Hi, we've signed a pool-equipment brand that sells through retailers. They want us to design and build, under their name, a corded four-wheel-drive robot that cleans the floor and walls of home pools. Plan on 30,000 a year. It's a mid-priced product: cost counts in every piece, but a leaking robot coming back to the shop would hurt them more.

Pools go up to 12 by 6 m and 4 m deep, chlorinated or salt, 5 to 40 °C, and the robot will lie about in the sun. It must be IP68. The brand already has the control box: 30 V DC, 150 W at most, plus a data line, and it trips above 5 A. It stands 3 m back from the middle of the pool's long side. We need at least 15 m/min over the floor and 12 m³/h through a clean filter. It should loosen algae film, keep back grit of 0.15 mm, hold 3.5 litres of dirt, and cross drain covers that stand 10 mm proud. The owner empties it at the pool edge without tools, and changes whatever wears on the tiles at home. Stay under 10.5 kg dry and within 530 x 460 x 310 mm for the carton. People will haul it out full of water, so whatever they lift it by must take 200 N.

On our side you have the toolroom, plastic and rubber moulding, assembly and a test tank. Our regular suppliers do sheet metal, castings, extrusions, machined and turned parts, springs, foam, die cutting, electronics and printed prototypes. Tell me early if a target fights another one.

The designer's answer:

**What the pool asks for**

The farthest corner is 8.5 m across the water from the middle of the long side. With 3 m of deck and 4 m of depth that makes 15.5 m, so an 18 m floating cable reaches. Its two supply cores of 1 mm² have about 0.63 Ω there and back. At 4.4 A they lose 2.8 V, so speed and flow must hold at about 27 V.

Three load cases matter: 200 N at the handle, the same 200 N set down on one wheel, and a blocked drive. On a wall the robot must carry its own weight in water, so I trim it with floats to about 6 N.

**The jet has to help on the wall**

Aim for 18 m³/h, or 0.005 m³/s. Through a 70 mm tube that leaves at 1.3 m/s and pushes with 6.5 N. A jet at right angles to the floor would use all of this as pressure on the wall. The tyres would then need a friction of 6/6.5 = 0.92 to climb, too much on wet tile. With the jet 25° up and to the rear, 5.9 N pushes the robot forward and 2.7 N presses its wheels on. The price is reversing at full flow: on the floor that asks for a friction of 5.9/8.7 = 0.68, so the controller may have to slow the pump.

At 2,800 rpm and a head of about 0.5 m, this duty suits an axial propeller better than a centrifugal wheel. The propeller is 68 mm across with a 52 mm pitch, and runs about 1 mm clear of its tube.

**Dirt goes in from below and comes out at the top**

A drawer in the belly would be simple, but the owner would have to turn a wet 9.5 kg robot over. I use a canister under a hinged lid instead. Water enters a slot behind the roller, lifts a silicone flap on a chimney, and leaves through mesh in the canister's sides and sloping floor. The chimney's top is 52 mm above the canister's foot, so dirt stays in when the canister is lifted. It holds about 4.1 litres: 213 cm² of side area times 213 mm, less 0.4 for the chimney. The mesh is woven PP of 0.1 mm.

The motor block lies behind and below, under a shelf that slopes with the pump.

**One dry block, three shafts out**

Separate housings for pump and drives would each need a gasket and a cable entry. All three motors and the board therefore share one PBT-GF30 housing, with a ring gasket squeezed from 3 to 2.3 mm, 24 screws and one plug. Each shaft passes two lip seals. At 4 m they face 0.4 bar. At the pump's 2,800 rpm common lip seals are rated for only about 0.2, so that shaft needs a pressure-rated pair.

A gearmotor for every wheel would add two shaft exits and four seals. I use one for each side.

**Four wheels and a roller from two gearmotors**

Each gearmotor gives 0.55 N m at 205 rpm. A 27:44 gear pair drives a side shaft. Its 20-tooth pinion turns a 90-tooth ring inside the front wheel, and an 18-tooth pulley beside it drives 81 teeth on the rear wheel by belt. Both ratios are 4.5, so front and rear never fight. The wheels turn at 28 rpm, which is 17.9 m/min on 204 mm tyres.

The same ring drives a 13-tooth pinion on each roller half at 194 rpm. Allowing 5 N of drag at the blade tips, a half needs 0.23 N m, or 1.6 N m at the front wheel. Climbing adds 0.3 N m a side. The drive gives 0.55 x 44/27 x 4.5 x 0.8 = 3.2 N m; I rate it at 3, with a current limit at 6.

At 6 N m the ring's teeth see 67 N, about 12 MPa on the acetal pinion. If the belt takes it all, it pulls 93 N. A toothed polyurethane belt with aramid cords bridges the 202 mm between shaft and rear axle; a row of gears would need several more wet bearings. An idler on its back sets the tension.

**Tyres first at the wall**

The wheelbase is 270 mm, so the tyres reach 237 mm from the middle and the nose only 234. At a wall the tyres touch first and climb. Each wheel runs on two wet polymer ball bearings, with the tyre's middle between them. Steel bearings would rust here. Their fixed axles are PBT-GF30: 200 N on one wheel, with the belt's pull, gives 23 MPa at the bearing shoulder, before the notch of its square corner, which needs a radius.

The roller's axis is 44.5 mm up, or 45 mm once the tyres are stretched on. Its blades are long and soft on a 54 mm mat, so that its lowest rigid part, the centre support, stays at least 14.5 mm above the floor. The mats button onto studs and the tyres stretch over lugs, so both are changed by hand.

**Shell and handle**

Chassis, body, grip and lid are ASA, which stands the sun, with walls of about 3 mm. The grip hooks over two lugs of the body, so that its screws don't carry the lift. I estimate 19 MPa in the lugs at 200 N.

**Processes at 30,000 a year**

This volume pays for moulds, so nearly every plastic piece is injection moulded, with draft on its walls. Bearing seats in the wheels are bored afterwards, and the pump's sloping seal seat is drilled and reamed. Gasket, canister seal and mats are pressed rubber. Scraper, flap and mesh are die cut. The four shafts are turned from 316 bar. Motors, bearings, belts, seals, pins and screws are bought, the screws in stainless steel.

**Power and cable**

The pump draws 3 A and the drives 0.7 A each: 4.4 A, or 132 W. The controller slows the pump before the rail passes 5 A. The cable's moulded elbow is clamped to the chassis and takes the pull. Its sheath runs on unbroken, with a loop, to a gland and plug on the block.

**Putting it together**

The block is closed and leak-tested before it meets anything wet, then screwed to the tray, and the two floats are pushed on over it. Axles, bushes and the roller's centre support go on the chassis, the tray from below, then shafts, roller and wheels. The cable's elbow, body, canister and lid follow. For service, four screws under the lid free the body, and four from below free the tray.

**Check against the brief**

- Size: met, 475 x 408 x 277 mm against 530 x 460 x 310.
- Mass: not shown. The budget is 9.5 kg against 10.5; the pieces have to be weighed.
- Supply: met at rated load, 132 W and 4.4 A against 150 W and 5 A. With both drives near their limit the controller must hold it to 5 A at the cost of flow, to be tested.
- Speed: open. 17.9 m/min falls to about 16 after the cable's voltage drop, against 15, and the motors' tolerance can use that up. If a test at 27 V falls short, the gearmotors need a faster ratio.
- Flow: to be tested. I expect 18 m³/h, or 16 at 27 V; plain joints in tray and shell let about a tenth bypass the filter.
- Grit: met for what enters the canister, with 0.1 mm mesh; missed for the tenth of the flow that comes in by the joints. Before release the joints and the cable's way in must be closed to grit of 0.15 mm, and the drain and vent holes behind the filter need flaps that the pump's suction shuts, since a wet mesh that fine would hold the air in. The model doesn't have these changes yet: its joints and the cable's way in are still open to such grit, and its drain and vent holes have no flaps. How well the robot then holds it back, drains and lets its air out has to be tested.
- Dirt volume: met, 4.1 litres against 3.5.
- Drain covers: met, 14.5 mm under rigid parts against 10; blades and scraper bend.
- Reach: met, 18 m against 15.5.
- Emptying: met, no tools: latch, bail and snap cover work by hand.
- Wear parts: tyres and mats need no tools; the hand force is to be tested.
- Handle at 200 N, IP68 at 4 m with the pump's new seals, 5 to 40 °C, algae: to be tested.
- Chlorine, salt and sun: the acetal pieces have yet to be soaked in chlorinated water. The latch button needs a UV-stable grade, and its spring 316 instead of 304.
- Walls: to be tested. The margin is thin: at 27 V and 16 m³/h the jet lifts with 4.6 N against 6 N, and presses the wheels on with 2.2 N, so the tyres need a friction of about 0.6. If they slip, the floats must grow.
- Cost: not costed; pieces, moulds and assembly must be priced.

Weak spots still open: the belt's peak pull toes a rear wheel by an estimated 0.7°, which calls for stiffer braces. Some air stays in corners until the robot first tilts; they need vents. The centre of buoyancy is only about 6 mm above the centre of mass, so it rights itself slowly as it sinks, and may stay on its back if it lands that way. Foam has to move from the tray up to the lid, and falls from the wall have to be tested.

design.py (build123d, millimetres) builds the pieces and their assembly, and ends with product, the parts list, where each made piece names the folder of its shop programs. Its other words: bodies: what moves as one, the first standing still; joins: how the copies of a body hold; joints: a tree, each at 0 in the pose drawn; stops: copies that meet at the end of a range; couples: gears, screws, belts and cables; rolls: how it runs on the floor; springs: their two ends; cables: drawn only; order: each copy with the way it comes from, and how far; show: about six seconds of the product at work; along: threaded on before the wire is fixed; limbs: a latch, tab or flap that bends as part of its piece; yearly: how many are made in a year; spec: the ratings, loads, sizes and flows of such a product; drives: what moves each axis. Part 1 of 4:

FILE: design.py
"""Corded four-wheel-drive pool cleaning robot. Forward is -y, its left is +x."""
import functools
import math

from build123d import *


# ---------------------------------------------------------------- general
WALL = 3.0
DRAFT, LEAST_DRAFT = 1.0, 0.6
SEAM_GAP, JOINT_GAP = 0.8, 0.2  # seams that show; joints of the room that the pump draws from
TAIL_GAP, GATE_FLAT = 0.7, 0.5  # over the tray's tail, far from its screws; a flat that sinks a gate's stub
LAND = 6.5  # the straight part of a moulded seat
BIG_PILOT, BIG_CLEAR, BIG_BOSS, BIG_LENGTH = 3.1, 4.8, 8.4, 13  # thread-forming screw 3.9 x 13
SMALL_PILOT, SMALL_CLEAR, SMALL_BOSS, SMALL_LENGTH = 2.3, 3.7, 6.4, 9.5  # thread-forming screw 2.9 x 9.5
PEG_D, PEG_PLAY, VENT_D = 5, 0.1, 3  # pegs that place one moulding on another; holes that let the air out
SHAFT_D, SHAFT_FLAT = 8, 3  # all shafts; the flat's height above the axis
CLIP_GROOVE, CLIP_SLOT, CLIP_T = 6, 0.8, 0.7  # DIN 6799 size 6

# ---------------------------------------------------------------- wheels; heights count from the wheel's inner face
WHEEL_D, WHEELBASE, TYRE_W = 204, 270, 39
WHEEL_X = 165
FRONT, REAR = (-WHEELBASE / 2, WHEEL_D / 2), (WHEELBASE / 2, WHEEL_D / 2)  # y, z
FRONT_SPOKE, REAR_SPOKE = 188, 175
RIM_R, RIM_LIP_R, RIM_FROM, RIM_STEP = 95.5, 90.3, 2.5, 32
DISH_R, DISH_Z = 79, 28
SPOKE_ROOT, SPOKE_END, SPOKE_CROWN, SPOKE_SWEEP, SPOKE_FLANK = 36, (102, 19), 38, 550, 22
SPOKE_GROOVE = (50, 36, 6, 3)  # middle, and the cutting body's half length, radius and depth
TREADS, TREAD_R, PAD_D, CENTRE_RIB, CROSS_RIB, CROSS_GAP = 18, 98.5, 21, 9, 3.4, 8.4
TYRE_TURN, MID_RIDGE, PIP_D = 2, (1.2, 0.4), 3  # the tread's lag behind the spokes; width and height of the fine ridge
TYRE_SHRINK = 0.994  # the tyre is made under size, and its tread grows by 0.5 on the rim
RIM_LUG = (7, 3, 1.8)  # length, width, height; one under each pad of the tread holds the tyre on and drives it
CAP_D, CAP_SEAT, CAP_DIMPLE, PRY_W = 30, 30, 3.5, 5
CAP_BEAD, CAP_GROOVE, CAP_GROOVE_D = 0.3, (26.3, 27.8), 28.8
BEARING_BORE, BEARING_D, BEARING_W, BEARING_AT = 12, 28, 8, (2, 18)  # size 6001
HUB_D, HUB_BORE = 34, BEARING_D - 0.05
AXLE_X, AXLE_T, AXLE_SCREW_R, AXLE_FIRST = 145, 4, 16, 15

# ---------------------------------------------------------------- transmission
MODULE, BACKLASH, FIRST_MESH_PLAY = 2, 0.4, 0.25  # the last is added to the centres of the pair that spans three mouldings
RING_TEETH, PINION_TEETH, ROLLER_TEETH, GEAR_TEETH, DRIVE_TEETH = 90, 20, 13, 44, 27
RING_ADDENDUM = 1.3
BELT_PITCH, BELT_W, BELT_BACK, PITCH_LINE, GROOVE_DEEP, GROOVE_HALF = 5, 9, 1.7, 0.57, 2.2, 1.62  # HTD 5M
IDLER, IDLER_D, IDLER_PIN, IDLER_END = (38, 134.5), 36, 10, 155  # y, z for a belt of 670
CARRIER_X, CARRIER_T, CARRIER_SCREW, CARRIER_TRAVEL = 141, 3.5, (-14, 28), 4.5  # the travel takes up 2 of belt each way
SERRATION = (1.5, 0.6)  # pitch, depth
BRIDGE_X, BRIDGE_END, BRIDGE_LEG, BRIDGE_W, BRIDGE_SPAN, BRIDGE_SOCKET = 144, 188, 13, 13.6, 61, 2.5
SMALL_PULLEY, BIG_PULLEY = 18, 81
PULLEY_X, PULLEY_W, PULLEY_SCREW_R = 146.3, 12.2, 27
GEAR_X, GEAR_W = 117, 8
PINION_END = 176
BUSH_D, BUSH_L, BUSH_FLANGE = 13, 16, 2
SHAFT_ANGLE = -13
MOTOR_Z = 75
ROLLER_Z = 44.5

# ---------------------------------------------------------------- roller
ROLLER_D, ROLLER_X, ROLLER_L = 91.2, 4.5, 134  # with tyres and mats stretched on, the blades sweep the floor by 0.8
MAT_R, CORE_R = 27, 24.4
BLADES, FLAPS, SLIT = 16, 6, 2.8
JOURNAL_D, JOURNAL_L, JOURNAL_PLAY = 6, 5.5, 0.1
CORE_X, CORE_L, CORE_HUB, CORE_WALL, MAT_GRIP, FLOOD_D = 5.8, 128, 15, 1.8, 0.5, 6
STUD_D, STUD_HEAD, MAT_TAB, MAT_GAP = 3, 4.6, 3, 0.8  # the mat's ends are buttoned on the core's studs
SUPPORT_AT, SUPPORT_SCREW = (-157, 110), 9.5

# ---------------------------------------------------------------- skin
# The lid, one row a section: y; spine half width, edge, crown and fullness; channel foot x, z; shoulder crest x, z; side x, z
LID_ROWS = [
    (-222, 8, 158, 159, 0.62, 99, 169, 105, 176.5, 136, 172),
    (-204, 8, 171, 172, 0.62, 93, 179.5, 102, 189, 143, 181.5),
    (-187, 9, 184, 185, 0.62, 87, 188.5, 101, 199, 149, 187.5),
    (-174, 13, 195, 197, 0.66, 84, 195, 101, 205.5, 153, 191.5),
    (-163, 24, 205.5, 214, 0.7, 83, 201, 102, 210.5, 155.5, 194.5),
    (-153, 32, 214, 231, 0.73, 84, 206.5, 103, 215, 157, 197.5),
    (-141, 39, 222, 244.5, 0.72, 86, 212.5, 104, 220, 158, 201.5),
    (-126, 44, 229, 251, 0.68, 88, 219, 106, 226, 158.5, 206.5),
    (-104, 49.5, 236.5, 257, 0.64, 90.5, 227, 108, 234, 158.5, 213.5),
    (-68, 56, 245, 265, 0.62, 93, 236.5, 110, 244, 157.5, 223),
    (-20, 62, 252.5, 271.5, 0.62, 95, 245.5, 111, 252.5, 155.5, 233),
    (30, 66, 258, 275.5, 0.62, 94, 251, 108.5, 258, 152, 242),
    (80, 69, 261.5, 276.5, 0.62, 90, 254.5, 103, 261, 147, 247.5),
    (120, 70, 264, 274.5, 0.62, 87, 258, 99, 261, 142, 250.5),
    (148, 70, 263.5, 270, 0.62, 87, 260, 99, 258.5, 138, 251),
    (174, 70, 258.5, 263, 0.62, 88, 256, 100, 254, 134, 247),
    (200, 70, 249, 252, 0.62, 88, 246.5, 100, 244.5, 130, 238)]
# The body, one row a level: z, then x, y round the left half from nose to tail
BODY_ROWS = [
    (80, [(0, -234), (62, -233), (112, -227), (144, -215), (157, -172), (160, -90), (157, 0), (151, 80), (146, 145), (136, 190), (92, 208), (0, 212)]),
    (115, [(0, -233.5), (62, -232.5), (112, -226), (143.5, -213), (156.6, -171), (159.5, -90), (156.3, 0), (150.3, 80), (145.3, 145), (135.3, 189), (92, 207.3), (0, 211.3)]),
    (145, [(0, -232), (62, -231), (112, -223), (143, -206), (156.2, -169), (159, -90), (155.7, 0), (149.7, 80), (144.7, 145), (134.5, 188), (91.5, 206.5), (0, 210.5)]),
    (165, [(0, -226), (62, -225), (111, -217), (142, -198), (155.8, -166), (158.6, -90), (155.2, 0), (149.2, 80), (144.2, 144), (133.5, 186), (91, 205), (0, 209)]),
    (182, [(0, -215), (62, -214), (109, -208), (140, -190), (155.4, -162), (158.2, -90), (154.8, 0), (148.8, 80), (143.6, 143), (132, 183), (90, 202), (0, 206)]),
    (212, [(0, -190), (62, -189), (105, -186), (136, -174), (153.5, -152), (157.4, -90), (154, 0), (148, 80), (141.5, 140), (128, 176), (88, 194), (0, 199)]),
    (252, [(0, -156), (62, -155), (100, -153), (130, -148), (150, -134), (156, -86), (152.5, 0), (146, 78), (137, 134), (121, 166), (84, 182), (0, 188)])]
DECK_Z = 246
SEAM = [(-250, 177), (-214, 180, 200), (-165, 189, 200), (-94, 201, 10), (-78, 216, 16), (30, 237, 600), (132, DECK_Z, 200), (260, DECK_Z)]
COWL_Z, TAIL_Z = 88, 160
SKIRT = [(-260, COWL_Z), (-166, COWL_Z), (-162, 128, 10), (-44, 128, 10), (-40, 38, 8), (30, 39, 150), (60, 47, 12), (65.5, 172, 66), (180, 172, 20), (194, TAIL_Z, 8), (260, TAIL_Z)]
LID_NOTCH = [(-112, -240), (112, -240), (83, -167, 8), (0, -174, 500), (-83, -167, 8)]
LID_LEAN = 8
LID_LIP = [(-88, 200), (-80, 193, 20), (0, 175, 240), (80, 193, 20), (88, 200), (88, 215), (-88, 215)]
# The fender, one row a section: x, then y, z from its tail over the rear wheel down to its point
FENDER_ROWS = [
    (84, [(200, 140), (197, 172), (184, 203), (150, 222), (110, 226), (60, 204), (0, 162), (-70, 122)]),
    (112, [(216, 140), (212, 172), (196, 204), (155, 224), (110, 226), (60, 202), (0, 160), (-70, 121)]),
    (138, [(215, 140), (211, 170), (194, 201), (154, 221), (110, 221), (60, 196), (0, 154), (-70, 118)]),
    (154, [(207, 140), (203, 167), (187, 195), (151, 213), (110, 212), (60, 187), (0, 147), (-70, 114)]),
    (166, [(194, 140), (191, 162), (177, 184), (147, 199), (110, 197), (60, 174), (0, 137), (-70, 108)])]
FENDER_X = 163.4
TAIL_RECESS, TAIL_RECESS_Z = [(-54, 210), (-17, 194, 30), (17, 194, 30), (54, 210), (54, 240), (-54, 240)], 172  # the outlet reaches no further back than the tyres
ARCH_AT, ARCH_R, ARCH_TALL = (-134, 86), 93, 1.1
SCOOP_ROWS = [(186, 162, -26, 5, 10), (200, 162, -24, 9, 32), (222, 162, -18, 14, 58), (252, 162, -6, 19, 84)]  # z, centre x and y, half axes
BAY_X, BAY_Z = 141, 141
OPENING = [(-BAY_X - 1, -10), (BAY_X + 1, -10), (BAY_X, COWL_Z, 200), (BAY_X - 4, BAY_Z, 38), (4 - BAY_X, BAY_Z, 38), (-BAY_X, COWL_Z, 200)]
GRIP = [(-70, 135), (70, 135), (94, 200), (-94, 200)]
GRIP_Y, GRIP_TOP, GRIP_SCREW, GRIP_LUG = -205, 179.5, (62, -210.5), (68, 173)  # a lug's inner side and top
POCKET_Z, POCKET_BACK = 153, [(-120, -260), (120, -260), (120, -160), (0, -172, 500), (-120, -160)]
SUMP = [(-54, -226), (54, -226), (54, -200, 3), (75, -200, 3), (75, -150), (-75, -150), (-75, -200, 3), (-54, -200, 3)]  # finger room down to the hood
ENTRY_AT, ENTRY_D, ENTRY_NECK, ENTRY_TAIL, ENTRY_OUT, CLAMP_SCREW = (-54, -186), 18, 14, 11, 7, 14.5  # the tail leaves that far under the clamp
FLOATING_CABLE_D = 13  # over the foamed jacket that floats it
CHANNEL_END = [(70, 90.5, 255), (116, 88, 255), (131, 87, 260)]  # y, x and z of the foot of the lid's channel, where it ends in a ramp
LID_VENTS, DECK_VENTS = [(-8, 76), (0, 78), (8, 76)], [(0, 160), (108, 150), (-108, 150), (136, 110), (-136, 110)]
# A trim, one row a section: y, centre x and z, half width, half height, slope
TRIM_ROWS = [(25, 113, 255, 2.5, 3.5, 14), (16, 114, 254, 6.5, 5.5, 14), (-10, 116, 250.5, 11, 7, 15), (-45, 117.5, 245, 13.5, 8, 16), (-78, 118, 238, 14.5, 8, 17),
             (-98, 117.5, 232, 14, 7.5, 17), (-111, 113.5, 228.5, 8.5, 6, 15), (-118, 110.5, 226.5, 3, 3.5, 12)]
TRIM_FIELD, TRIM_FIELD_DEEP = [(123, -18), (120.5, -48, 90), (127.5, -78), (129.5, -46, 130)], 0.6
TRIM_SCREWS, TRIM_SEAT, TRIM_HEAD, TRIM_GAP = [(116, -18), (118, -84)], 7.5, 10, 0.25
BUTTON = [(-31, -146, 2.5), (-17, -160.5, 30), (0, -166, 22), (17, -160.5, 30), (31, -146, 2.5)]
BUTTON_FIELD = [(-25, -148, 1.5), (-14, -159, 25), (0, -164, 17), (14, -159, 25), (25, -148, 1.5)]
BUTTON_PROUD = (0, -1.1, 0.9)
BUTTON_RIBS = [(-151, 17), (-154.5, 14), (-158, 10)]  # y, half length

# ---------------------------------------------------------------- latch and hinges
PIVOT, PIVOT_D, LATCH_TURN = (-140, 232), 4, 6.5
ARM_Y, ARM_T, HOOK, ARM_HALF, ARM_SHOULDER = -161.5, 2.5, 2.7, 25, 200
HOOK_RAKE, HOOK_PLAY = 32, 0.9  # at 25.6 degrees a pull would pass through the pivot
RAMP_ANGLE, RAMP_LAND = 30, 0.9  # the lead-in of hooks and catch, from upright: the lid's arc brings the arm down ahead of the catch's edge
LUG_X = 17
RETAINER_Z, RETAINER_SCREW = 211, (31, -140)
SPRING_Y, SPRING_D, SPRING_WIRE, SPRING_L, SPRING_FREE = -149.5, 6.5, 0.7, 14, 18.5
HINGE_X, HINGE_AT, HINGE_R, HINGE_W, HINGE_PIN, LID_OPENS = 70, (201, 236), 7, 18, 5, 95
HINGE_SCREWS, HINGE_FLOOR, HINGE_FROM = (156, 176), 232, 132
LUG_T, LUG_PLAY, LUG_WAY, LUG_TOP, LUG_FROM, LUG_RIB = 4.4, 0.4, 135, 253.5, 168, 1.9

# ---------------------------------------------------------------- floats
# Once the air has left by the vents in canister, deck and lid, they leave the robot about 6 N heavy in water, light enough to climb a wall, with its centre of buoyancy above its centre of mass.
FLOAT, FLOAT_Z, FLOAT_SCREW, FLOAT_SEAT = (88, -100, 25), 212, (45, -30), 225  # half width, front, back
FLOAT_TOP = [(-94, 226), (34, 244)]
TRAY_FLOAT_X, TRAY_FLOAT_W, TRAY_FLOAT_FOOT = 81, 64, 48
FLOAT_ARCH_Z, FLOAT_ARCH_DRAFT = 99, 3.5
FLOAT_ARCHES = [(-22.5, 29.5, 22), (49, 97, 4)]  # over the drive barrel and over the plug: front, back, corner
BLADE_AT = (102, 124, 85)  # the blade that carries it: front, back, top

# ---------------------------------------------------------------- chassis and tray
FLOOR_Z, WELL_X, SIDE_X = 26, 128, 132.4
HOOD = [(-137, 0), (-139, 68, 40), (-165, 110, 60), (-204, 139.5, 40), (-260, 143)]
WELL_FRONT = -134.5
STEP_Y, STEP_TOP, SHELF_END = -44, (-35, 101), 128
THROAT, THROAT_Z = (88, -113, -83), 52  # half width, front, back
SCRAPER_Y, SCRAPER = -70, (240, 22, 2)
TRAY_Z, TRAY_X = 36, 141
TRAY_RIM = [(STEP_Y + 0.15, TRAY_Z), (184, TRAY_Z, 62), (203, TAIL_Z - TAIL_GAP)]  # its inner face
TAIL_LEDGE = [(94, 203), (94, 206), (112, 214, 40), (123, 215.3, 30), (SIDE_X + 0.6, 214.5), (SIDE_X + 0.6, 203)]
SIDE_TAIL = [(202.6, TAIL_Z - WALL), (203, TAIL_Z), (211.5, TAIL_Z), (206.5, 179, 60), (194.5, 199, 50), (176, 212.5, 50), (160.2, 216.8), (143.2, 243)]  # follows the inside of the body
DRAIN_D, TRAY_DRAIN, WELL_DRAIN = 4, (40, 60), (100, -56)
PAN_Z = 28
TRAY_PAN = [(-42, TRAY_Z + 2), (-33, PAN_Z, 10), (193, PAN_Z, 62), (200.6, 150)]
TRAY_RIBS = (-75, 0, 75)
EAR_X, TRAY_SCREWS, TRAY_PEG = 136.5, (-25, 100), -12
FRONT_POST, REAR_POST = (141, -108, 184), (100, 117, 228)
RIB_HEIGHT = 5
SIDE_RIBS = [((-130, 102), (130, 102)), ((-134, 160), (120, 160)), ((-134, 52), (160, 52)), ((-90, 30), (-90, 182)), ((-25, 48), (-25, 205)), ((38, 40), (38, 215)), ((100, 48), (100, 200)),
             ((-133, 107), (-90, 160)), ((-130, 97), (-90, 52))]
BRACE_HEIGHT, BRACE_T, BRACE_ROOT = 12, 2.5, 1  # tall ribs from the rear axle to the shelf, its step and the tray's screw
BRACES = [((124, 113), (54, 142)), ((124, 113), (100, 160)), ((119, 102), (38, 102)), ((131, 87), (-37, 87)), ((131, 87), (100, 52)), ((100, 48), (100, 166))]
CABLE_X, CABLE_Z, CABLE_D = -119, 186, 6.5

# ---------------------------------------------------------------- canister
CAN_X, CAN_FRONT, CAN_BACK, CAN_TOP, CAN_WALL = 110, -130, 96, 208, 2.2
CAN_STEP = (-44, 108)
COLLAR_Z, COLLAR_GAP, CAN_RIM = 199, 1, (2.5, 2.4)  # the seat of the canister's seal; the rim's width and height
COLLAR_WELL, COLLAR_PLINTH = (121.5, -150, 103, 12), (119.5, -138.5, -80, 16)  # half width, front, back, corner
COLLAR_LIP = [(-0.4, 205.6), (2.2, 205.6), (2.2, 202.4), (5.6, 199.4), (4.9, 198.7), (1.4, 201), (-0.4, 201)]  # out from the canister's wall, z
CHIMNEY_Z, FLAP_T, FLAP_PEGS, FLAP_BAR = 104, 2, (-72, -36, 0, 36, 72), (176, 6, 2)
MESH_T, MESH_LAP = 0.5, 4
BAIL_AT, BAIL_X, BAIL_REACH, BAIL_BAR, BAIL_PIN = (-40, 216.2), 114, 86, (14, 12), (5, 12)
EAR_W, COVER_TONGUE, COVER_RIBS, COVER_TAB_Y = 30, (9, 0.7), 5, 78
COVER_VENT, COVER_VENT_D = (28, -106), 6  # at the end that is highest when the robot hangs by its grip

# ---------------------------------------------------------------- motor block, origin on the drive axis
PUMP_SLOPE = 25
FLANGE_Z, FLANGE_T, BASE_T = -35, 3.5, 4
DRIVE_D, DRIVE_L, DRIVE_FACE, DRIVE_SHAFT = 36, 85, 96.6, 26.5
PUMP_D, PUMP_L, PUMP_FACE, PUMP_SHAFT = 60, 80, 123, 50
DRIVE_MOUNT, PUMP_MOUNT = (22, 28, 3), (25, 40, 4)  # a motor's face: pilot, pitch circle, four threads
DRIVE_WALL, PUMP_WALL, PLATE_T, MOTOR_PLAY = 102.6, 130, 3.4, 0.15
PILOT_D, SEAL_D, SEAL_W, SEAL_BOSS = 14, 16, 4, 22
GUIDE_HUB_R, NOSE_D, NOSE_END, GUIDE_SCREW_R, GUIDE_HUB_T = 20, 21, 142, 16.5, 2.5
GASKET = [(107.5, -28.5, 6), (107.5, 24, 6), (36.5, 24, 6), (36.5, 140, 6), (-36.5, 140, 6), (-36.5, 24, 6), (-107.5, 24, 6), (-107.5, -28.5, 6)]
GASKET_W, GASKET_T, GROOVE_W, GROOVE_T, FLANGE_W = 3, 3, 4.8, 2.3, 11.5  # squeezed by 23 %, it fills 82 % of its groove
FLANGE_SCREWS = [(s * x, y) for s in (1, -1) for x, y in [(18, -35), (56, -35), (94, -35), (114, -18), (114, 17), (96, 30.5), (70, 30.5), (43, 30.5), (43, 49), (43, 88), (43, 128), (20, 146.5)]]
SCREW_LINE, BASE_DEEP, BASE_PEG, BASE_PEG_D = 6.5, 8.5, (75, -35), 3  # the screws stand that far outside the gasket, on a rib
BLOCK_EARS = [(s * x, y) for s in (1, -1) for x, y in [(80, 41.5), (54, 112)]]
BLOCK_PEG = (93, 42)
SOCKET_AT, SOCKET, SOCKET_X, SOCKET_DEEP, SOCKET_SCREW = (68, -7), (26, 11), -41, 7, 17
PLUG_CAP_L = 34
GLAND_SEAL, GLAND_SEAL_SQUEEZE = (12, 16, 1.5), 0.3  # bore, outside, thickness
GLAND_AT = PLUG_CAP_L + GLAND_SEAL[2] - GLAND_SEAL_SQUEEZE
BOARD, BOARD_Y, BOARD_Z, BOARD_T, BOARD_HOLES = (56, 72), 97, -29, 1.6, (23.5, 31.5)
PROPELLER_D, PROPELLER_PITCH, PROPELLER_BLADES, PROPELLER_AT = 68, 52, 4, 150  # 18 m3/h against 4.7 kPa, at 0.16 N m
GUIDE_FROM, GUIDE_TO, GUIDE_R, OUTLET_R, GRILLE_T, GRILLE_SPOKES, GRILLE_SCREW = 156, 230, 35, 45, 3, 18, 41


# ================================================================ shapes that recur
def tan(degrees):
    return math.tan(math.radians(degrees))


def polar(r, degrees, about=(0, 0)):
    return about[0] + r * math.cos(math.radians(degrees)), about[1] + r * math.sin(math.radians(degrees))


def outline(corners, grow=0.0):
    """A closed outline through corners (u, v) or (u, v, radius), moved outward by grow."""
    p = [Vector(*c[:2]) for c in corners]
    hand = math.copysign(1, sum(a.X * b.Y - a.Y * b.X for a, b in zip(p, p[1:] + p[:1])))
    ends = []
    for k, c in enumerate(corners):
        a, b = (p[k] - p[k - 1]).normalized(), (p[(k + 1) % len(p)] - p[k]).normalized()
        out = (Vector(a.Y, -a.X) + Vector(b.Y, -b.X)) * (hand / (1 + a.dot(b)))
        tip, turn = p[k] + out * grow, math.atan2(a.cross(b).Z, a.dot(b))
        if len(c) > 2 and c[2]:
            r = max(c[2] + grow * math.copysign(1, turn * hand), 0.2)
            leg = r * math.tan(abs(turn) / 2)
            ends.append((tip - a * leg, tip + (b - a).normalized() * r * (1 / math.cos(turn / 2) - 1), tip + b * leg))
        else:
            ends.append((tip,))
    edges = []
    for here, there in zip(ends, ends[1:] + ends[:1]):
        if len(here) > 1:
            edges.append(Edge.make_three_point_arc(*here))
        if (there[0] - here[-1]).length > 1e-4:
            edges.append(Edge.make_line(here[-1], there[0]))
    return Wire(edges)


def oblong(u0, u1, v0, v1, r=0):
    return [(u0, v0, r), (u1, v0, r), (u1, v1, r), (u0, v1, r)]


def prism(corners, a, b, plane=Plane.XY, draft=0.0, grow=0.0):
    """The outline pulled from a to b along the plane's normal, narrowing by the draft."""
    foot = plane.offset(a) * outline(corners, grow)
    if not draft:
        return Solid.extrude(Face(foot), plane.z_dir * (b - a))
    return Solid.make_loft([foot, plane.offset(b) * outline(corners, grow - abs(b - a) * tan(draft))], ruled=True)


def across(corners, x0, x1, draft=0.0, grow=0.0):
    """A side profile (y, z) pulled along x."""
    return prism(corners, x0, x1, Plane.YZ, draft, grow)


def along(corners, y0, y1, draft=0.0, grow=0.0):
    """A front profile (x, z) pulled along y."""
    return prism(corners, -y0, -y1, Plane.XZ, draft, grow)


def brick(x0, x1, y0, y1, z0, z1, draft=0.0, r=0):
    return prism(oblong(x0, x1, y0, y1, r), z0, z1, draft=draft)


def rod(at, d, length, way=(0, 0, 1), draft=0.0):
    """A round pin or hole from at, narrowing by the draft."""
    plane = Plane(at, z_dir=way)
    if not draft:
        return Solid.make_cylinder(d / 2, length, plane)
    return Solid.make_cone(d / 2, d / 2 - length * tan(draft), length, plane)


def turned(profile):
    """A profile (r, z) revolved about z."""
    return Solid.revolve(Face(Plane.XZ * outline(profile)), 360, Axis.Z)


def both(*shapes):
    """Shapes of the left side with their images on the right."""
    return [s for shape in shapes for s in (shape, shape.mirror(Plane.YZ))]


def ring_of(shape, count, first=0.0):
    return [shape.rotate(Axis.Z, first + 360 * k / count) for k in range(count)]


def shifted(points, by):
    """The points of a closed counter-clockwise curve, moved outward."""
    p = [Vector(*q) for q in points]
    ways = [((p[k] - p[k - 1]).normalized() + (p[(k + 1) % len(p)] - p[k]).normalized()).normalized() for k in range(len(p))]
    return [q + Vector(w.Y, -w.X) * d for q, w, d in zip(p, ways, by if isinstance(by, list) else [by] * len(p))]


def closed_curve(points, z, spacing=None):
    p = [Vector(*q) for q in spacing or points]
    steps = [0]
    for a, b in zip(p, p[1:] + p[:1]):
        steps.append(steps[-1] + (b - a).length)
    return Wire([Edge.make_spline([Vector(*tuple(q)[:2], z) for q in points], periodic=True, parameters=steps)])


def whole(half):
    return half + [(-x, y) for x, y in half[-2:0:-1]]


def height(profile, u):
    """The height of a polyline at u."""
    a, b = next(((a, b) for a, b in zip(profile, profile[1:]) if u <= b[0]), profile[-2:])
    return a[1] + (b[1] - a[1]) * (u - a[0]) / (b[0] - a[0])


def pilot(at, length, way=(0, 0, -1), d=BIG_PILOT):
    """The hole for a thread-forming screw, from its mouth, with a lead-in."""
    r = d / 2 + 0.02
    return Plane(at, z_dir=way) * turned([(0, 0), (r + 0.4, 0), (r, 0.6), (r - length * tan(LEAST_DRAFT), length), (0, length)])


def flared(r, z0, z1, waist):
    """The side of a moulded bore: straight for a land each side of the waist, then opening."""
    levels = [z0, *(z for z in (waist - LAND, waist + LAND) if z0 < z < z1), z1]
    return [(r + max(0, abs(z - waist) - LAND) * tan(DRAFT), z) for z in levels]


def flat_bore(z0, z1, play, waist):
    """A bore for a shaft with its flat toward +x."""
    return turned([(0, z0), *flared((SHAFT_D + play) / 2, z0, z1, waist), (0, z1)]) - along([*flared(SHAFT_FLAT + play / 2, z0 - 1, z1 + 1, waist), (9, z1 + 1), (9, z0 - 1)], -9, 9)


def lead_in(z, d, way=1):
    """The chamfer at a bore's mouth."""
    return turned([(0, z), (d / 2 + 0.5, z), (d / 2 - 1.1, z + 1.6 * way), (0, z + 1.6 * way)])


def oval(size, grow=0.0):
    """A slot outline about the origin."""
    u, v = size[0] / 2 + grow, size[1] / 2 + grow
    return oblong(-u, u, -v, v, v - 0.5)


def peg(at, length, way=(0, 0, 1), d=PEG_D):
    """A locating peg with a chamfered tip."""
    r = d / 2 - length * tan(LEAST_DRAFT)
    return Plane(at, z_dir=way) * turned([(0, 0), (d / 2, 0), (r, length - 0.8), (r - 0.6, length), (0, length)])


def peg_holes(x, y, z0, z1, d=PEG_D):
    """A round hole on the left and a slot on the right, for a pair of pegs."""
    d += PEG_PLAY
    return [rod((x, y, z0), d, z1 - z0), brick(-x - d / 2 - 0.8, -x + d / 2 + 0.8, y - d / 2, y + d / 2, z0, z1, r=d / 2 - 0.2)]


def tooth_ring(teeth, grow=0.0, tip=None, root=None):
    """Involute teeth of 20 degrees, the first on +x, each face moved outward by grow."""
    pitch = MODULE * teeth / 2
    base, tip, root = pitch * math.cos(math.radians(20)), tip or pitch + MODULE, root or pitch - 1.25 * MODULE
    involute = lambda r: math.degrees(math.sqrt((r / base) ** 2 - 1) - math.acos(base / r)) if r > base else 0
    half = lambda r: 90 / teeth + involute(pitch) - involute(r) + math.degrees(grow / base)
    foot = max(base, root + grow + 0.3) if base > root else root + grow
    radii, edges = [foot, (foot + tip + grow) / 2, tip + grow], []
    for k in range(teeth):
        mid = 360 * k / teeth
        rise, fall = [polar(r, mid - half(r)) for r in radii], [polar(r, mid + half(r)) for r in radii[::-1]]
        gap = [fall[-1], polar(root + grow, mid + half(foot)), polar(root + grow, mid + 360 / teeth - half(foot)), polar(foot, mid + 360 / teeth - half(foot))]
        edges += [Edge.make_three_point_arc(*rise), Edge.make_line(rise[-1], fall[0]), Edge.make_three_point_arc(*fall)]
        edges += [Edge.make_line(a, b) for a, b in zip(gap, gap[1:]) if math.dist(a, b) > 1e-3]
    return Wire(edges)


def groove_ring(teeth, grow=0.0):
    """The round grooves of an HTD 5M pulley, with rounded teeth between them."""
    r, edges = pulley_r(teeth) + grow, []
    flank = r - 0.5
    half = math.degrees((GROOVE_HALF - grow) / flank)
    for k in range(teeth):
        mid = 360 * k / teeth
        edges += [Edge.make_three_point_arc(polar(flank, mid - half), polar(r - GROOVE_DEEP, mid), polar(flank, mid + half)),
                  Edge.make_three_point_arc(polar(flank, mid + half), polar(r, mid + 180 / teeth), polar(flank, mid + 360 / teeth - half))]
    return Wire(edges)


def pulley_r(teeth):
    return teeth * BELT_PITCH / (2 * math.pi) - PITCH_LINE


def toothed(ring, z0, z1, grow):
    """Teeth from z0 to z1, thinning by the least draft."""
    return Solid.make_loft([Pos(0, 0, z0) * ring(grow), Pos(0, 0, z1) * ring(grow - abs(z1 - z0) * tan(LEAST_DRAFT))], ruled=True)


def channel(inner, outer, mouth, floor, draft=DRAFT):
    """A ring-shaped core-out between two radii."""
    lean = abs(floor - mouth) * tan(draft)
    return turned([(inner, mouth), (outer, mouth), (outer - lean, floor), (inner + lean, floor)])


def bearing_to(a, b):
    return math.degrees(math.atan2(b[1] - a[1], b[0] - a[0]))


# ================================================================ where the axes lie
SHAFT = polar(MODULE * (RING_TEETH - PINION_TEETH) / 2, SHAFT_ANGLE, FRONT)
MOTOR = (SHAFT[0] + math.sqrt((MODULE * (GEAR_TEETH + DRIVE_TEETH) / 2 + FIRST_MESH_PLAY) ** 2 - (SHAFT[1] - MOTOR_Z) ** 2), MOTOR_Z)
ROLLER = (FRONT[0] - math.sqrt((MODULE * (RING_TEETH - ROLLER_TEETH) / 2) ** 2 - (FRONT[1] - ROLLER_Z) ** 2), ROLLER_Z)
SHAFT_TURN = SHAFT_ANGLE - (SHAFT_ANGLE - FRONT_SPOKE) * RING_TEETH / PINION_TEETH
ROLLER_TURN = bearing_to(FRONT, ROLLER) - (bearing_to(FRONT, ROLLER) - FRONT_SPOKE) * RING_TEETH / ROLLER_TEETH + 3 * 360 / ROLLER_TEETH
MOTOR_TURN = bearing_to(MOTOR, SHAFT) + 180 / DRIVE_TEETH + (bearing_to(SHAFT, MOTOR) - SHAFT_TURN) * GEAR_TEETH / DRIVE_TEETH
BLOCK = Pos(0, *MOTOR)
PUMP = Plane((0, 0, 0), x_dir=(1, 0, 0), z_dir=(0, *polar(1, PUMP_SLOPE)))  # in the block; its y points down
JET = Plane((0, *MOTOR), x_dir=PUMP.x_dir, z_dir=PUMP.z_dir)
SHAFT_BUSH_X, ROLLER_BUSH_X = WELL_X, BAY_X
AXLE_SCREWS = [polar(AXLE_SCREW_R, AXLE_FIRST + 120 * k) for k in range(3)]
GUIDE_SCREWS = [(s * GUIDE_SCREW_R, 0) for s in (1, -1)]
BRIDGE_FEET = [polar(BRIDGE_SPAN / 2, SHAFT_ANGLE + s * 90, SHAFT) for s in (1, -1)]
CARRIER_FEET = [(IDLER[0] + CARRIER_SCREW[0], IDLER[1] + s * CARRIER_SCREW[1]) for s in (1, -1)]
PULLEY_SCREWS = [polar(PULLEY_SCREW_R, 120 * k) for k in range(3)]


# ================================================================ the skin
def lid_points(row):
    """The left half of a section of the lid, from the crown to beyond the side."""
    y, half, edge, crown, full, foot_x, foot_z, crest_x, crest_z, side_x, side_z = row
    fall = crest_z - side_z
    return [Vector(x, y, z) for x, z in (
        (0, crown), (full * half, crown - 0.27 * (crown - edge)), (half, edge), ((half + foot_x) / 2, (edge + foot_z) / 2 + 0.5), (foot_x, foot_z),
        (crest_x, crest_z), (0.45 * crest_x + 0.55 * side_x, crest_z - 0.33 * fall), (side_x, side_z), (side_x + 12, side_z - 0.42 * fall - 2))]


@functools.cache
def dome(wall=0.0):
    """All that lies under the lid's top, or under that top moved in by wall."""
    grid, wires = [lid_points(row) for row in LID_ROWS], []
    flip = lambda q: Vector(-q.X, q.Y, q.Z)
    for i, row in enumerate(grid):
        points = []
        for j, p in enumerate(row):
            ahead = grid[min(i + 1, len(grid) - 1)][j] - grid[max(i - 1, 0)][j]
            side = (row[j + 1] - p).normalized() + (p - row[j - 1]).normalized() if 0 < j < 8 else row[8] - row[7] if j else Vector(1, 0, 0)
            normal = side.cross(ahead).normalized()
            flat = Vector(normal.X, 0, normal.Z)
            points.append(p - flat * (wall / flat.length ** 2))
        foot = Vector(points[8].X, points[8].Y, 120 - wall)
        left = [Edge.make_spline(points[2:5], parameters=[0, 1, 2]), Edge.make_line(points[4], points[5]), Edge.make_spline(points[5:], parameters=[0, 0.52, 1, 1.3]), Edge.make_line(points[8], foot)]
        spine = Edge.make_spline([flip(points[2]), flip(points[1]), *points[:3]], parameters=[0, 0.4, 1, 1.6, 2])
        wires.append(Wire([spine, *left, Edge.make_line(foot, flip(foot)), *(e.mirror(Plane.YZ) for e in left[::-1])]))
    return Solid.make_loft(wires)


def on_lid(x, y, wall=0.0):
    """The point of the lid's top above x, y."""
    return max((p for p, _ in dome(wall).find_intersection_points(Axis((x, y, 300), (0, 0, -1)))), key=lambda p: p.Z)


@functools.cache
def flanks(wall=0.0):
    """The body's sides, nose and tail as one solid, further in where a wall leans."""
    wires = []
    for k, (z, half) in enumerate(BODY_ROWS):
        low, high = BODY_ROWS[max(k - 1, 0)], BODY_ROWS[min(k + 1, len(BODY_ROWS) - 1)]
        lean = [math.dist(a, b) / (high[0] - low[0]) for a, b in zip(whole(low[1]), whole(high[1]))]
        wires.append(closed_curve(shifted(whole(half), [-wall * math.hypot(1, s) for s in lean]), z, whole(BODY_ROWS[4][1])))
    return Solid.make_loft(wires)


@functools.cache
def lid_plan(wall=0.0):
    """The lid's edge: it stands on the line where the body meets the seam, and leans in."""
    marks = []
    for j in range(len(BODY_ROWS[0][1])):
        z = 200
        for _ in range(8):
            x, y = (height([(level, half[j][i]) for level, half in BODY_ROWS], z) for i in (0, 1))
            z = height(SEAM, y)
        marks.append((x, y))
    points = whole(marks)
    return Solid.make_loft([closed_curve(shifted(points, [(height(SEAM, y) - z) * tan(LID_LEAN) - wall for _, y in points]), z, whole(BODY_ROWS[4][1])) for z in (160, 290)], ruled=True)


def under(profile, lift=0.0, half=250):
    """All that lies below a side profile, moved out by lift."""
    return across(list(profile) + [(profile[-1][0], -80), (profile[0][0], -80)], -half, half, grow=lift)


def channel_end(wall=0.0):
    """The rear end of the lid's left channel."""
    sections = [[(x - 24, y, z + 11.3), (x, y, z), (x + 17, y, z + 11.3)] for y, x, z in CHANNEL_END]
    return Pos(0, 0, -1.12 * wall) * Solid.make_loft([Wire.make_polygon(points) for points in sections], ruled=True)


def lid_room(wall=0.0):
    """The lid as a solid, or the room inside it."""
    return ((dome(wall) - under(SEAM, SEAM_GAP - 2.5 * wall)) & lid_plan(wall)) - both(channel_end(wall))


def between_wheels(wall=0.0):
    """The left half of the room that the wheels leave to fender and arch."""
    face = FENDER_X - 0.8 * wall
    return along([(90 - wall, 0), (face, 0), (face - 250 * tan(LEAST_DRAFT), 250), (90 - wall, 250)], -250, 250)


@functools.cache
def fender(wall=0.0):
    """The left fender, which runs on as the belt guard."""
    wires, foot = [], 20 - wall
    for k, (x, points) in enumerate(FENDER_ROWS):
        before, after = FENDER_ROWS[max(k - 1, 0)], FENDER_ROWS[min(k + 1, len(FENDER_ROWS) - 1)]
        tail, point = (points[0][0] + 5, foot), (points[-1][0] - 5, foot)
        lean = [math.hypot(1, math.dist(a, b) / (after[0] - before[0])) for a, b in zip(before[1], after[1])]
        p = [Vector(x, q.X, q.Y) for q in shifted([tail, *points, point], [0, *(-wall * s for s in lean), 0])]
        p[0], p[-1] = Vector(x, p[1].Y + 5, foot), Vector(x, p[-2].Y - 5, foot)
        wires.append(Wire([Edge.make_spline(p[1:-1], parameters=[0, 30, 64, 108, 150, 206, 278, 358]), Edge.make_line(p[-2], p[-1]), Edge.make_line(p[-1], p[0]), Edge.make_line(p[0], p[1])]))
    return Solid.make_loft(wires) & between_wheels(wall)


def flare(wall=0.0, tall=1.0, end=170):
    """The flared guard round the left front wheel's gears."""
    rows = [(136, ARCH_R - 22 - 1.4 * wall), (158 + 0.4 * wall, ARCH_R - wall), (end, ARCH_R - wall + 0.4)]
    return Solid.make_loft([Wire([Plane((x, *ARCH_AT), (0, 0, -1), (1, 0, 0)) * Edge.make_ellipse(r * tall, r)]) for x, r in rows], ruled=True)


def arch(wall=0.0):
    return flare(wall, ARCH_TALL) & between_wheels(wall) & across([(-240, 70), (-96, 70), (-168, 183), (-240, 200)], 130, 170, grow=-wall)


def scoop(wall=0.0):
    """The finger scoop under the left side of the lid."""
    return Solid.make_loft([Wire([Plane((x, y, z - wall * (k == 0)), (0, 1, 0), (0, 0, 1)) * Edge.make_ellipse(b + 2.5 * wall, a + wall)]) for k, (z, x, y, a, b) in enumerate(SCOOP_ROWS)])


def pocket(wall=0.0):
    """The handle pocket behind the grip."""
    return along(GRIP, -255, -150, grow=wall) & prism(POCKET_BACK, POCKET_Z - wall, 199, draft=-DRAFT, grow=wall)


def sump(wall=0.0, draft=DRAFT):
    """The part of the pocket that has the roller's hood for its floor."""
    return prism(SUMP, POCKET_Z - wall, 105, draft=draft, grow=wall) & prism(POCKET_BACK, POCKET_Z - wall, 105, draft=draft, grow=wall)


def cowl_arch(r):
    return [(-r - 7, 70), (-r, -r, r - 0.5), (r, -r, r - 0.5), (r + 7, 70)]


def cowl(r, past=0.0):
    """The body's half of the outlet: an arch about the jet that opens downward."""
    return prism(cowl_arch(r), GUIDE_TO - 50, GUIDE_TO + GRILLE_T + past, JET)


def hinge_recess(wall=0.0):
    half = HINGE_W / 2 + LUG_T + 1.6
    return prism(oblong(HINGE_X - half, HINGE_X + half, HINGE_FROM, 240, 2), HINGE_FLOOR - wall, 260, draft=-DRAFT, grow=wall)


def pod(wall=0.0):
    """The left trim as a solid."""
    rows = TRIM_ROWS[1:-1] if wall else TRIM_ROWS
    return Solid.make_loft([Wire([Plane((x, y, z), (1, 0, -tan(slope)), (0, 1, 0)) * Edge.make_ellipse(a - wall, b - wall, start_angle=90, end_angle=450)]) for y, x, z, a, b, slope in rows])


# ================================================================ lid and what it carries
LUG_AT = [s * HINGE_X + t * (HINGE_W / 2 + LUG_PLAY + LUG_T / 2) for s in (1, -1) for t in (1, -1)]
HOOK_Z = height(SEAM, ARM_Y - HOOK) - WALL - 2
ARM_END = HOOK_Z - 8
CATCH_Y, SLOT_HALF = ARM_Y - 0.5, ARM_HALF + 1.5


def catch(y):
    """The height of the hooks' face. It is raked, so that a pull on the lid draws the latch shut."""
    return HOOK_Z - (y - ARM_Y + HOOK) * tan(HOOK_RAKE)


def latch_slot():
    """The latch's way through the body. Its front edge is the ramp that rocks the hooks aside as the lid shuts."""
    foot = catch(CATCH_Y) + HOOK_PLAY + RAMP_LAND
    mouth = CATCH_Y - (ARM_SHOULDER - foot) * tan(RAMP_ANGLE)
    return across([(CATCH_Y, ARM_END), (ARM_Y + 10, ARM_END), (ARM_Y + 10, ARM_SHOULDER), (mouth, ARM_SHOULDER), (CATCH_Y, foot)], -SLOT_HALF, SLOT_HALF)


def lid_lip():
    """The lip that hangs from the nose into the handle pocket."""
    rows = [(174, -10.5), (204, 3.5)]
    wires = [Pos(0, shift, z) * outline([(-86, -166.6), (0, -174, 480), (86, -166.6), (86, -163.6), (0, -171, 477), (-86, -163.6)]) for z, shift in rows]
    return Solid.make_loft(wires, ruled=True) & along(LID_LIP, -200, -150) & dome(0.3)


def hinge_lug(x):
    """A lug, with the thin rib that leads its load into the lid. Its upper edge is the stop."""
    def blade_of(profile, t):
        lean = 25 * tan(LEAST_DRAFT)
        return across(profile, x - 5, x + 5) & along([(x - t / 2 + lean, 225), (x + t / 2 - lean, 225), (x + t / 2 + lean, 275), (x - t / 2 - lean, 275)], 80, 220)

    edge = polar(HINGE_R, LUG_WAY - 90, HINGE_AT)
    under_side = [(HINGE_FROM + 4, DECK_Z + 1), (HINGE_AT[0] - 6, HINGE_AT[1] - 2.4)]
    root = (LUG_FROM, height(under_side, LUG_FROM))
    lug = blade_of([root, under_side[1], HINGE_AT, edge, (edge[0] + (LUG_TOP - edge[1]) / tan(LUG_WAY), LUG_TOP, 5), (178, LUG_TOP)], LUG_T)
    eye = rod((x - 5, *HINGE_AT), 2 * HINGE_R + 0.1, 10, (1, 0, 0)) & blade_of(oblong(190, 215, 225, 250), LUG_T)
    neck = blade_of([root, (190, DECK_Z - 2), (190, 275), (LUG_FROM + 0.6, 275)], LUG_T)
    rib = blade_of([(HINGE_FROM - 40, 258), under_side[0], root, (LUG_FROM + 2, DECK_Z), (LUG_FROM + 2, 275), (HINGE_FROM - 40, 275)], LUG_RIB)
    return lug + eye + ((neck + rib) & dome(WALL / 2) & lid_plan(WALL / 2))


def hanging(x, y, z, d):
    """A boss that hangs from the lid down to z."""
    top = on_lid(x, y).Z + 4
    return rod((x, y, z), d, top - z, draft=-LEAST_DRAFT)


def trim_seat(x, y):
    """The pocket for a trim's boss, and the hole for its screw."""
    r = SMALL_BOSS / 2 + 0.3
    return Pos(on_lid(x, y)) * turned([(0, -TRIM_HEAD - 1), (SMALL_CLEAR / 2, -TRIM_HEAD - 1), (SMALL_CLEAR / 2, -TRIM_SEAT), (r - 0.15, -TRIM_SEAT), (r, -3.9), (r, 4), (0, 4)])


def make_lid():
    pivot_lug = lambda x: brick(x - 1.5, x + 1.5, PIVOT[0] - 5, PIVOT[0] + 5, PIVOT[1] - 2, 250, -LEAST_DRAFT)
    slot = across([(PIVOT[0] - 2.3, PIVOT[1] - 3), (PIVOT[0] + 2.3, PIVOT[1] - 3), (PIVOT[0] + 2.15, PIVOT[1] + 2.15, 2), (PIVOT[0] - 2.15, PIVOT[1] + 2.15, 2)], -LUG_X - 4, LUG_X + 4)
    x, y = FLOAT_SCREW
    float_fin = brick(x - 0.8, x + 0.8, y - 22, y + 22, FLOAT_SEAT, 275, -LEAST_DRAFT) - under(FLOAT_TOP)
    with BuildPart() as lid:
        add(lid_room())
        add(lid_room(WALL), mode=Mode.SUBTRACT)
        add(prism(LID_NOTCH, 150, 260, draft=-DRAFT), mode=Mode.SUBTRACT)
        add(lid_lip())
        add(prism(BUTTON, 204, 250, draft=-LEAST_DRAFT), mode=Mode.SUBTRACT)
        for boss in both(hanging(*RETAINER_SCREW, RETAINER_Z, SMALL_BOSS), hanging(*FLOAT_SCREW, FLOAT_SEAT, BIG_BOSS), float_fin, pivot_lug(LUG_X) - slot):
            add(boss & dome(WALL / 2))
        add(both(pilot((*RETAINER_SCREW, RETAINER_Z), on_lid(*RETAINER_SCREW, WALL).Z - RETAINER_Z - 1, (0, 0, 1), SMALL_PILOT), pilot((*FLOAT_SCREW, FLOAT_SEAT), on_lid(*FLOAT_SCREW, WALL).Z - FLOAT_SEAT - 1, (0, 0, 1))), mode=Mode.SUBTRACT)
        add(both(*(hanging(x, y, on_lid(x, y).Z - TRIM_HEAD, SMALL_BOSS + 4) & dome(WALL / 2) for x, y in TRIM_SCREWS)))
        add([trim_seat(s * x, y) for s in (1, -1) for x, y in TRIM_SCREWS], mode=Mode.SUBTRACT)
        add([hinge_lug(x) for x in LUG_AT])
        add([rod((-100, *HINGE_AT), HINGE_PIN + 0.25, 200, (1, 0, 0)), *(rod((u, v, 265), VENT_D - 0.5, 20) for u, v in LID_VENTS)], mode=Mode.SUBTRACT)
    return lid.part


@functools.cache
def trim():
    with BuildPart() as part:
        add(pod())
        add(pod(2.2), mode=Mode.SUBTRACT)
        add(prism(TRIM_FIELD, 238, 262) - pod(TRIM_FIELD_DEEP) - dome().moved(Pos(0, 0, 2)), mode=Mode.SUBTRACT)
        add(dome().moved(Pos(0, 0, TRIM_GAP)), mode=Mode.SUBTRACT)
        for foot in (on_lid(x, y) - Vector(0, 0, TRIM_SEAT) for x, y in TRIM_SCREWS):
            add(rod(foot, SMALL_BOSS - 0.2, TRIM_SEAT + 6, draft=-LEAST_DRAFT) & (pod(1.1) + rod(foot, 2 * SMALL_BOSS, TRIM_SEAT + 2)))
            add(pilot(foot, TRIM_SEAT + 3, (0, 0, 1), SMALL_PILOT), mode=Mode.SUBTRACT)
    return part.part


def make_left_trim():
    return trim()


def make_right_trim():
    with BuildPart() as part:
        add(mirror(trim(), Plane.YZ, mode=Mode.PRIVATE))
    return part.part


def button_plan():
    return prism(BUTTON, ARM_SHOULDER, 250, draft=LEAST_DRAFT, grow=-0.25)


def button_face(wall):
    return dome(wall).moved(Pos(*BUTTON_PROUD))

def make_latch_button():
    y, z = PIVOT
    hook = [(ARM_Y + 1, ARM_END), (ARM_Y - 0.1, ARM_END), (ARM_Y - HOOK, catch(ARM_Y - HOOK) - 1.4), (ARM_Y - HOOK, catch(ARM_Y - HOOK)), (ARM_Y + 1, catch(ARM_Y + 1))]
    tip = (ARM_Y + ARM_T - (ARM_SHOULDER - ARM_END) * tan(LEAST_DRAFT) - RAMP_LAND, ARM_END)
    ramp = [tip, polar(10, 90 + RAMP_ANGLE, tip), polar(10, 180, tip)]
    tab = [(-147.6, 238), (-147.6, 233.5), (y - 3, z - 1.3), (y + 6.5, z - 1.3), (y + 6.5, z + 1.3), (y - 2, z + 1.3), (-146.4, 236), (-146.6, 238)]
    field = prism(BUTTON_FIELD, 205, 250, draft=-LEAST_DRAFT) - [brick(-half, half, at - 0.6, at + 0.6, 205, 250) for at, half in BUTTON_RIBS]
    with BuildPart() as button:
        add(button_plan() & button_face(0))
        add(button_face(WALL), mode=Mode.SUBTRACT)
        add(field - button_face(0.7), mode=Mode.SUBTRACT)
        # behind the face: arm with two hooks, spring seat, tab and pivot
        add(brick(-ARM_HALF, ARM_HALF, ARM_Y, ARM_Y + ARM_T, ARM_SHOULDER, 226, -DRAFT) & button_plan() & button_face(WALL / 2))
        add(brick(-ARM_HALF, ARM_HALF, ARM_Y, ARM_Y + ARM_T, ARM_SHOULDER, ARM_END, LEAST_DRAFT))
        add(both(across(hook, ARM_HALF - 7, ARM_HALF - 0.5)))
        add(across(ramp, -SLOT_HALF, SLOT_HALF), mode=Mode.SUBTRACT)
        add(rod((0, SPRING_Y, RETAINER_Z + SPRING_L), SPRING_D - 0.8, 14, draft=-DRAFT) & button_face(WALL / 2) & button_plan())
        add(rod((0, SPRING_Y, RETAINER_Z + SPRING_L), SPRING_D - 2 * SPRING_WIRE - 0.4, 3, (0, 0, -1), 5))
        add(across(tab, -13, 13))
        add(rod((-LUG_X - 3, y, z), PIVOT_D, 2 * LUG_X + 6, (1, 0, 0)))
        add(rod((0, SPRING_Y, RETAINER_Z + SPRING_L - 3), 2.2, 9, draft=DRAFT), mode=Mode.SUBTRACT)
    return button.part


def make_latch_retainer():
    y, z = PIVOT
    top, turn = RETAINER_Z, math.radians(LATCH_TURN)
    edge = y + (ARM_Y + ARM_T + 0.1 - y) / math.cos(turn) + (z - top + 2.5) * math.tan(turn)
    with BuildPart() as retainer:
        add(prism([(-11, edge, 2), (11, edge, 2), (36, y - 5, 4), (36, y + 6.5, 4), (-36, y + 6.5, 4), (-36, y - 5, 4)], top - 2.5, top, draft=DRAFT))
        add(both(brick(LUG_X - 1.5, LUG_X + 1.5, y - 4.5, y + 4.5, top - 1, z - 2.15, LEAST_DRAFT)))
        add(brick(-6, 6, y + 3.4, y + 6.2, top - 1, z - 1.3, LEAST_DRAFT))
        add(rod((0, SPRING_Y, top), SPRING_D - 2 * SPRING_WIRE - 0.4, 3, draft=5))
        add(both(rod((*RETAINER_SCREW, top - 3), SMALL_CLEAR, 4)), mode=Mode.SUBTRACT)
    return retainer.part


def make_latch_spring():
    with BuildPart() as spring:
        with BuildSketch():
            Circle(SPRING_D / 2)
            Circle(SPRING_D / 2 - SPRING_WIRE, mode=Mode.SUBTRACT)
        extrude(amount=SPRING_L)
    return spring.part


def make_lid_float():
    half, front, back = FLOAT
    with BuildPart() as block:
        add(brick(-half, half, front, back, FLOAT_Z, 270, 2, 12))
        add(under(FLOAT_TOP), mode=Mode.INTERSECT)
        add(both(rod((*FLOAT_SCREW, FLOAT_Z), 20, FLOAT_SEAT - FLOAT_Z, draft=2), rod((*FLOAT_SCREW, FLOAT_SEAT - 1), BIG_BOSS + 0.2, 30, draft=-LEAST_DRAFT)), mode=Mode.SUBTRACT)
    return block.part


def make_hinge_bracket():
    """Origin on the hinge's axis; z runs along the pin. The open lid's lugs lie on the fin's upper edge, and under that load its foot bears on the body."""
    y, z = HINGE_AT
    floor, half, way_open = HINGE_FLOOR - z, HINGE_W / 2, LUG_WAY - LID_OPENS
    wide = half + LUG_PLAY + LUG_T
    stop = [polar(s, way_open, polar(HINGE_R + clear, way_open - 90)) for s, clear in ((17, -0.14), (9, -0.14), (3, 0.7))]  # its draft opens it by 0.2 at the lugs
    fin = [(-5, -9), (-1.9, -24), (2.3, -44), (4.7, -54, 2), (25, -56, 10), (24.5, -26, 50), (*stop[0], 1), *stop[1:], (4.5, -8.2)]
    pocket = [(-1.3, -11.8, 0.8), (1.1, -23.5), (5.2, -43.3), (7.1, -51.2, 1), (22, -52.7, 7), (21.5, -26.3, 47), (15.6, 0.4, 0.6), (9.4, -5.7), (6.6, -11, 1.5)]
    web = [(-20, floor + 1), (-5, floor + 1), (-4.6, -10), (5, -9), (14, 2), (4, 4), (-1, 5), (-12, 4.5, 8), (-20, floor + 4)]
    ties = [[(0.6, 5.5), (17, 4.4), (15, 1.6), (3, 2.4)], oblong(-3.6, 0, -10.5, -3.8), [(1.8, -4.4), (4.2, -2.4), (8.4, -4.6), (5.6, -7.4)]]
    with BuildPart() as bracket:
        for way in (1, -1):
            add([prism(fin, 0, way * wide, draft=DRAFT), prism(web, 0, way * 1.3), rod((0, 0, 0), HINGE_PIN + 6.2, half, (0, 0, way), DRAFT), *(prism(tie, 0, way * half, draft=LEAST_DRAFT) for tie in ties),
                 prism(oblong(HINGE_SCREWS[0] - 6 - y, -3.4, floor, floor + WALL), 0, way * (half - 0.3), draft=LEAST_DRAFT)])
            add(prism(pocket, way * wide, way * 1.3, draft=DRAFT), mode=Mode.SUBTRACT)
        add([turned([(0, -half), *flared(HINGE_PIN / 2 - 0.02, -half, half, 0), (0, half)]), lead_in(half, HINGE_PIN, -1), lead_in(-half, HINGE_PIN),
             *(rod((s - y, floor - 1, 0), SMALL_CLEAR, 6, (0, 1, 0)) for s in HINGE_SCREWS)], mode=Mode.SUBTRACT)
    return bracket.part


# ================================================================ body and grip
def collar(size, z0, z1, grow):
    half, front, back, corner = size
    return prism(oblong(-half, half, front, back, corner), z0, z1, draft=-DRAFT, grow=grow)


def body_room(wall=0.0):
    """The body as a solid, or the room inside it."""
    with BuildPart() as room:
        add(flanks(wall))
        add(prism(TAIL_RECESS, TAIL_RECESS_Z - wall, 260, draft=-DRAFT, grow=wall), mode=Mode.SUBTRACT)
        add(both(fender(wall)))
        add(both(arch(wall)))
        add(cowl(OUTLET_R + 3.3 - wall, wall * 8))
        add(both(scoop(wall), hinge_recess(wall)), mode=Mode.SUBTRACT)
        add(under(SEAM, -wall), mode=Mode.INTERSECT)
        # the level seat of the canister's seal: raised in front, sunk behind
        add(collar(COLLAR_PLINTH, COLLAR_Z + 1, 180, -wall))
        add([collar(COLLAR_WELL, COLLAR_Z - wall, 260, wall), pocket(wall)], mode=Mode.SUBTRACT)
        if not wall:
            add(under(SKIRT), mode=Mode.SUBTRACT)
    return room.part


def well_mouth(wall=0.0):
    """The canister's opening."""
    return prism(oblong(-CAN_X, CAN_X, CAN_FRONT, CAN_BACK, 10), COLLAR_Z - WALL - 1, COLLAR_Z + 1, draft=-DRAFT, grow=COLLAR_GAP - 0.2 + wall)


def grip_hollow(grow=0.0):
    return across([(-250, 130), (GRIP_Y + 1 - WALL, 130), (GRIP_Y - WALL, GRIP_TOP - WALL, 3), (-250, GRIP_TOP - 2.5 - WALL)], -120, 120, grow=grow)


def grip_lug():
    """Stands inside the grip's left end, and takes the robot's weight from its back wall."""
    x, top = GRIP_LUG
    angle = [(x, -226), (x + WALL, -226), (x + WALL, GRIP_Y - 2 * WALL - 0.6, 1), (95, GRIP_Y - 2 * WALL - 0.6), (95, GRIP_Y), (x, GRIP_Y)]
    return prism(angle, POCKET_Z - 1, top, draft=LEAST_DRAFT, grow=0.2) & grip_hollow(-0.05) & pocket(WALL / 2) & flanks(WALL + 0.6)


def cable_notch():
    x, r = ENTRY_AT[0], ENTRY_TAIL / 2 + 1
    return along([(x - r - 7, 105), (x + r + 2, 105), (x + r, POCKET_Z - WALL + 0.5, 5), (x - r - 5, POCKET_Z - WALL + 0.5, 5)], -176, -155)


def grip_window():
    """What the body's nose gives up to the grip, below the pocket's floor."""
    return along(GRIP, -255, -225)


def make_body():
    cups = [(s * x, y, z) for s in (1, -1) for x, y, z in (FRONT_POST, REAR_POST)]
    hinge_bosses = [(s * HINGE_X, y) for s in (1, -1) for y in HINGE_SCREWS]
    with BuildPart() as body:
        add(body_room())
        add(body_room(WALL), mode=Mode.SUBTRACT)
        add([along(OPENING, -250, -170, grow=WALL + 0.7), grip_window()], mode=Mode.SUBTRACT)
        # in the pocket: finger room, the cable's way in, and the grip's lugs
        add(sump(WALL) - [roller_bay(WALL + SEAM_GAP), cable_notch(), grip_window()])
        add(sump(), mode=Mode.SUBTRACT)
        add(both(grip_lug()))
        # under the lid: screw cups, hinge bosses, the canister's opening, vents, and the latch's slot and catch
        add([rod((*at,), 14.5, 30, draft=-2) & under(SEAM, -1) for at in cups])
        add([rod((x, y, HINGE_FLOOR - 10), SMALL_BOSS, 9, draft=-DRAFT) for x, y in hinge_bosses])
        add(across([*((y, catch(y) + HOOK_PLAY) for y in (ARM_Y - HOOK - 1.5, ARM_Y)), (ARM_Y, HOOK_Z + 3.5), (ARM_Y - HOOK - 1.5, HOOK_Z + 3.5)], -ARM_HALF, ARM_HALF))
        add([rod((x, y, z + WALL), 9.5, 30, draft=-2) for x, y, z in cups] + [pilot((x, y, HINGE_FLOOR), 8.5, d=SMALL_PILOT) for x, y in hinge_bosses], mode=Mode.SUBTRACT)
        add([rod((x, y, z - 1), BIG_CLEAR, 5) for x, y, z in cups] + [rod((x, y, DECK_Z - 7), VENT_D, 9) for x, y in DECK_VENTS], mode=Mode.SUBTRACT)
        add([well_mouth(), latch_slot()], mode=Mode.SUBTRACT)
        add(both(rod((*GRIP_SCREW, POCKET_Z - 5), BIG_CLEAR, 6)), mode=Mode.SUBTRACT)
    return body.part


def make_grip():
    x, y = GRIP_SCREW
    foot = BAY_Z + WALL + SEAM_GAP
    nose = [(-250, foot), (-222, foot), (-220, 166), (GRIP_Y + 0.3, 166), (GRIP_Y, GRIP_TOP, 6), (-250, GRIP_TOP - 2.5)]
    with BuildPart() as grip:
        add(across(nose, -110, 110) - (grip_hollow() & flanks(WALL)))
        r = BIG_BOSS / 2
        add(both(brick(x - r, x + r, y - r, y + r, POCKET_Z, GRIP_TOP - 2.8, -LEAST_DRAFT, 3)))
        add(both(*(brick(u - 0.9, u + 0.9, -240, y, POCKET_Z, GRIP_TOP - 2.8, -LEAST_DRAFT) for u in (x - r + 1.2, x + r - 1.2))))
        add(both(pilot((x, y, POCKET_Z), 22.5, (0, 0, 1))), mode=Mode.SUBTRACT)
        add(along(GRIP, -255, -200, grow=-0.6), mode=Mode.INTERSECT)
        add(flanks(), mode=Mode.INTERSECT)
    return grip.part


def make_cable_clamp():
    """A fork that lies in the neck of the cable's anchor."""
    r, half = ENTRY_NECK / 2 + 0.1, CLAMP_SCREW + 5
    with BuildPart() as clamp:
        add(prism([(-half, -5, 4), (-9, -13, 6), (9, -13, 6), (half, -5, 4), (half, 9, 4), (-half, 9, 4)], 0, WALL, draft=DRAFT))
        add([brick(-r, r, -r, 20, 0, WALL, r=r - 0.1), *both(rod((CLAMP_SCREW, 0, 0), BIG_CLEAR, WALL))], mode=Mode.SUBTRACT)
    return clamp.part
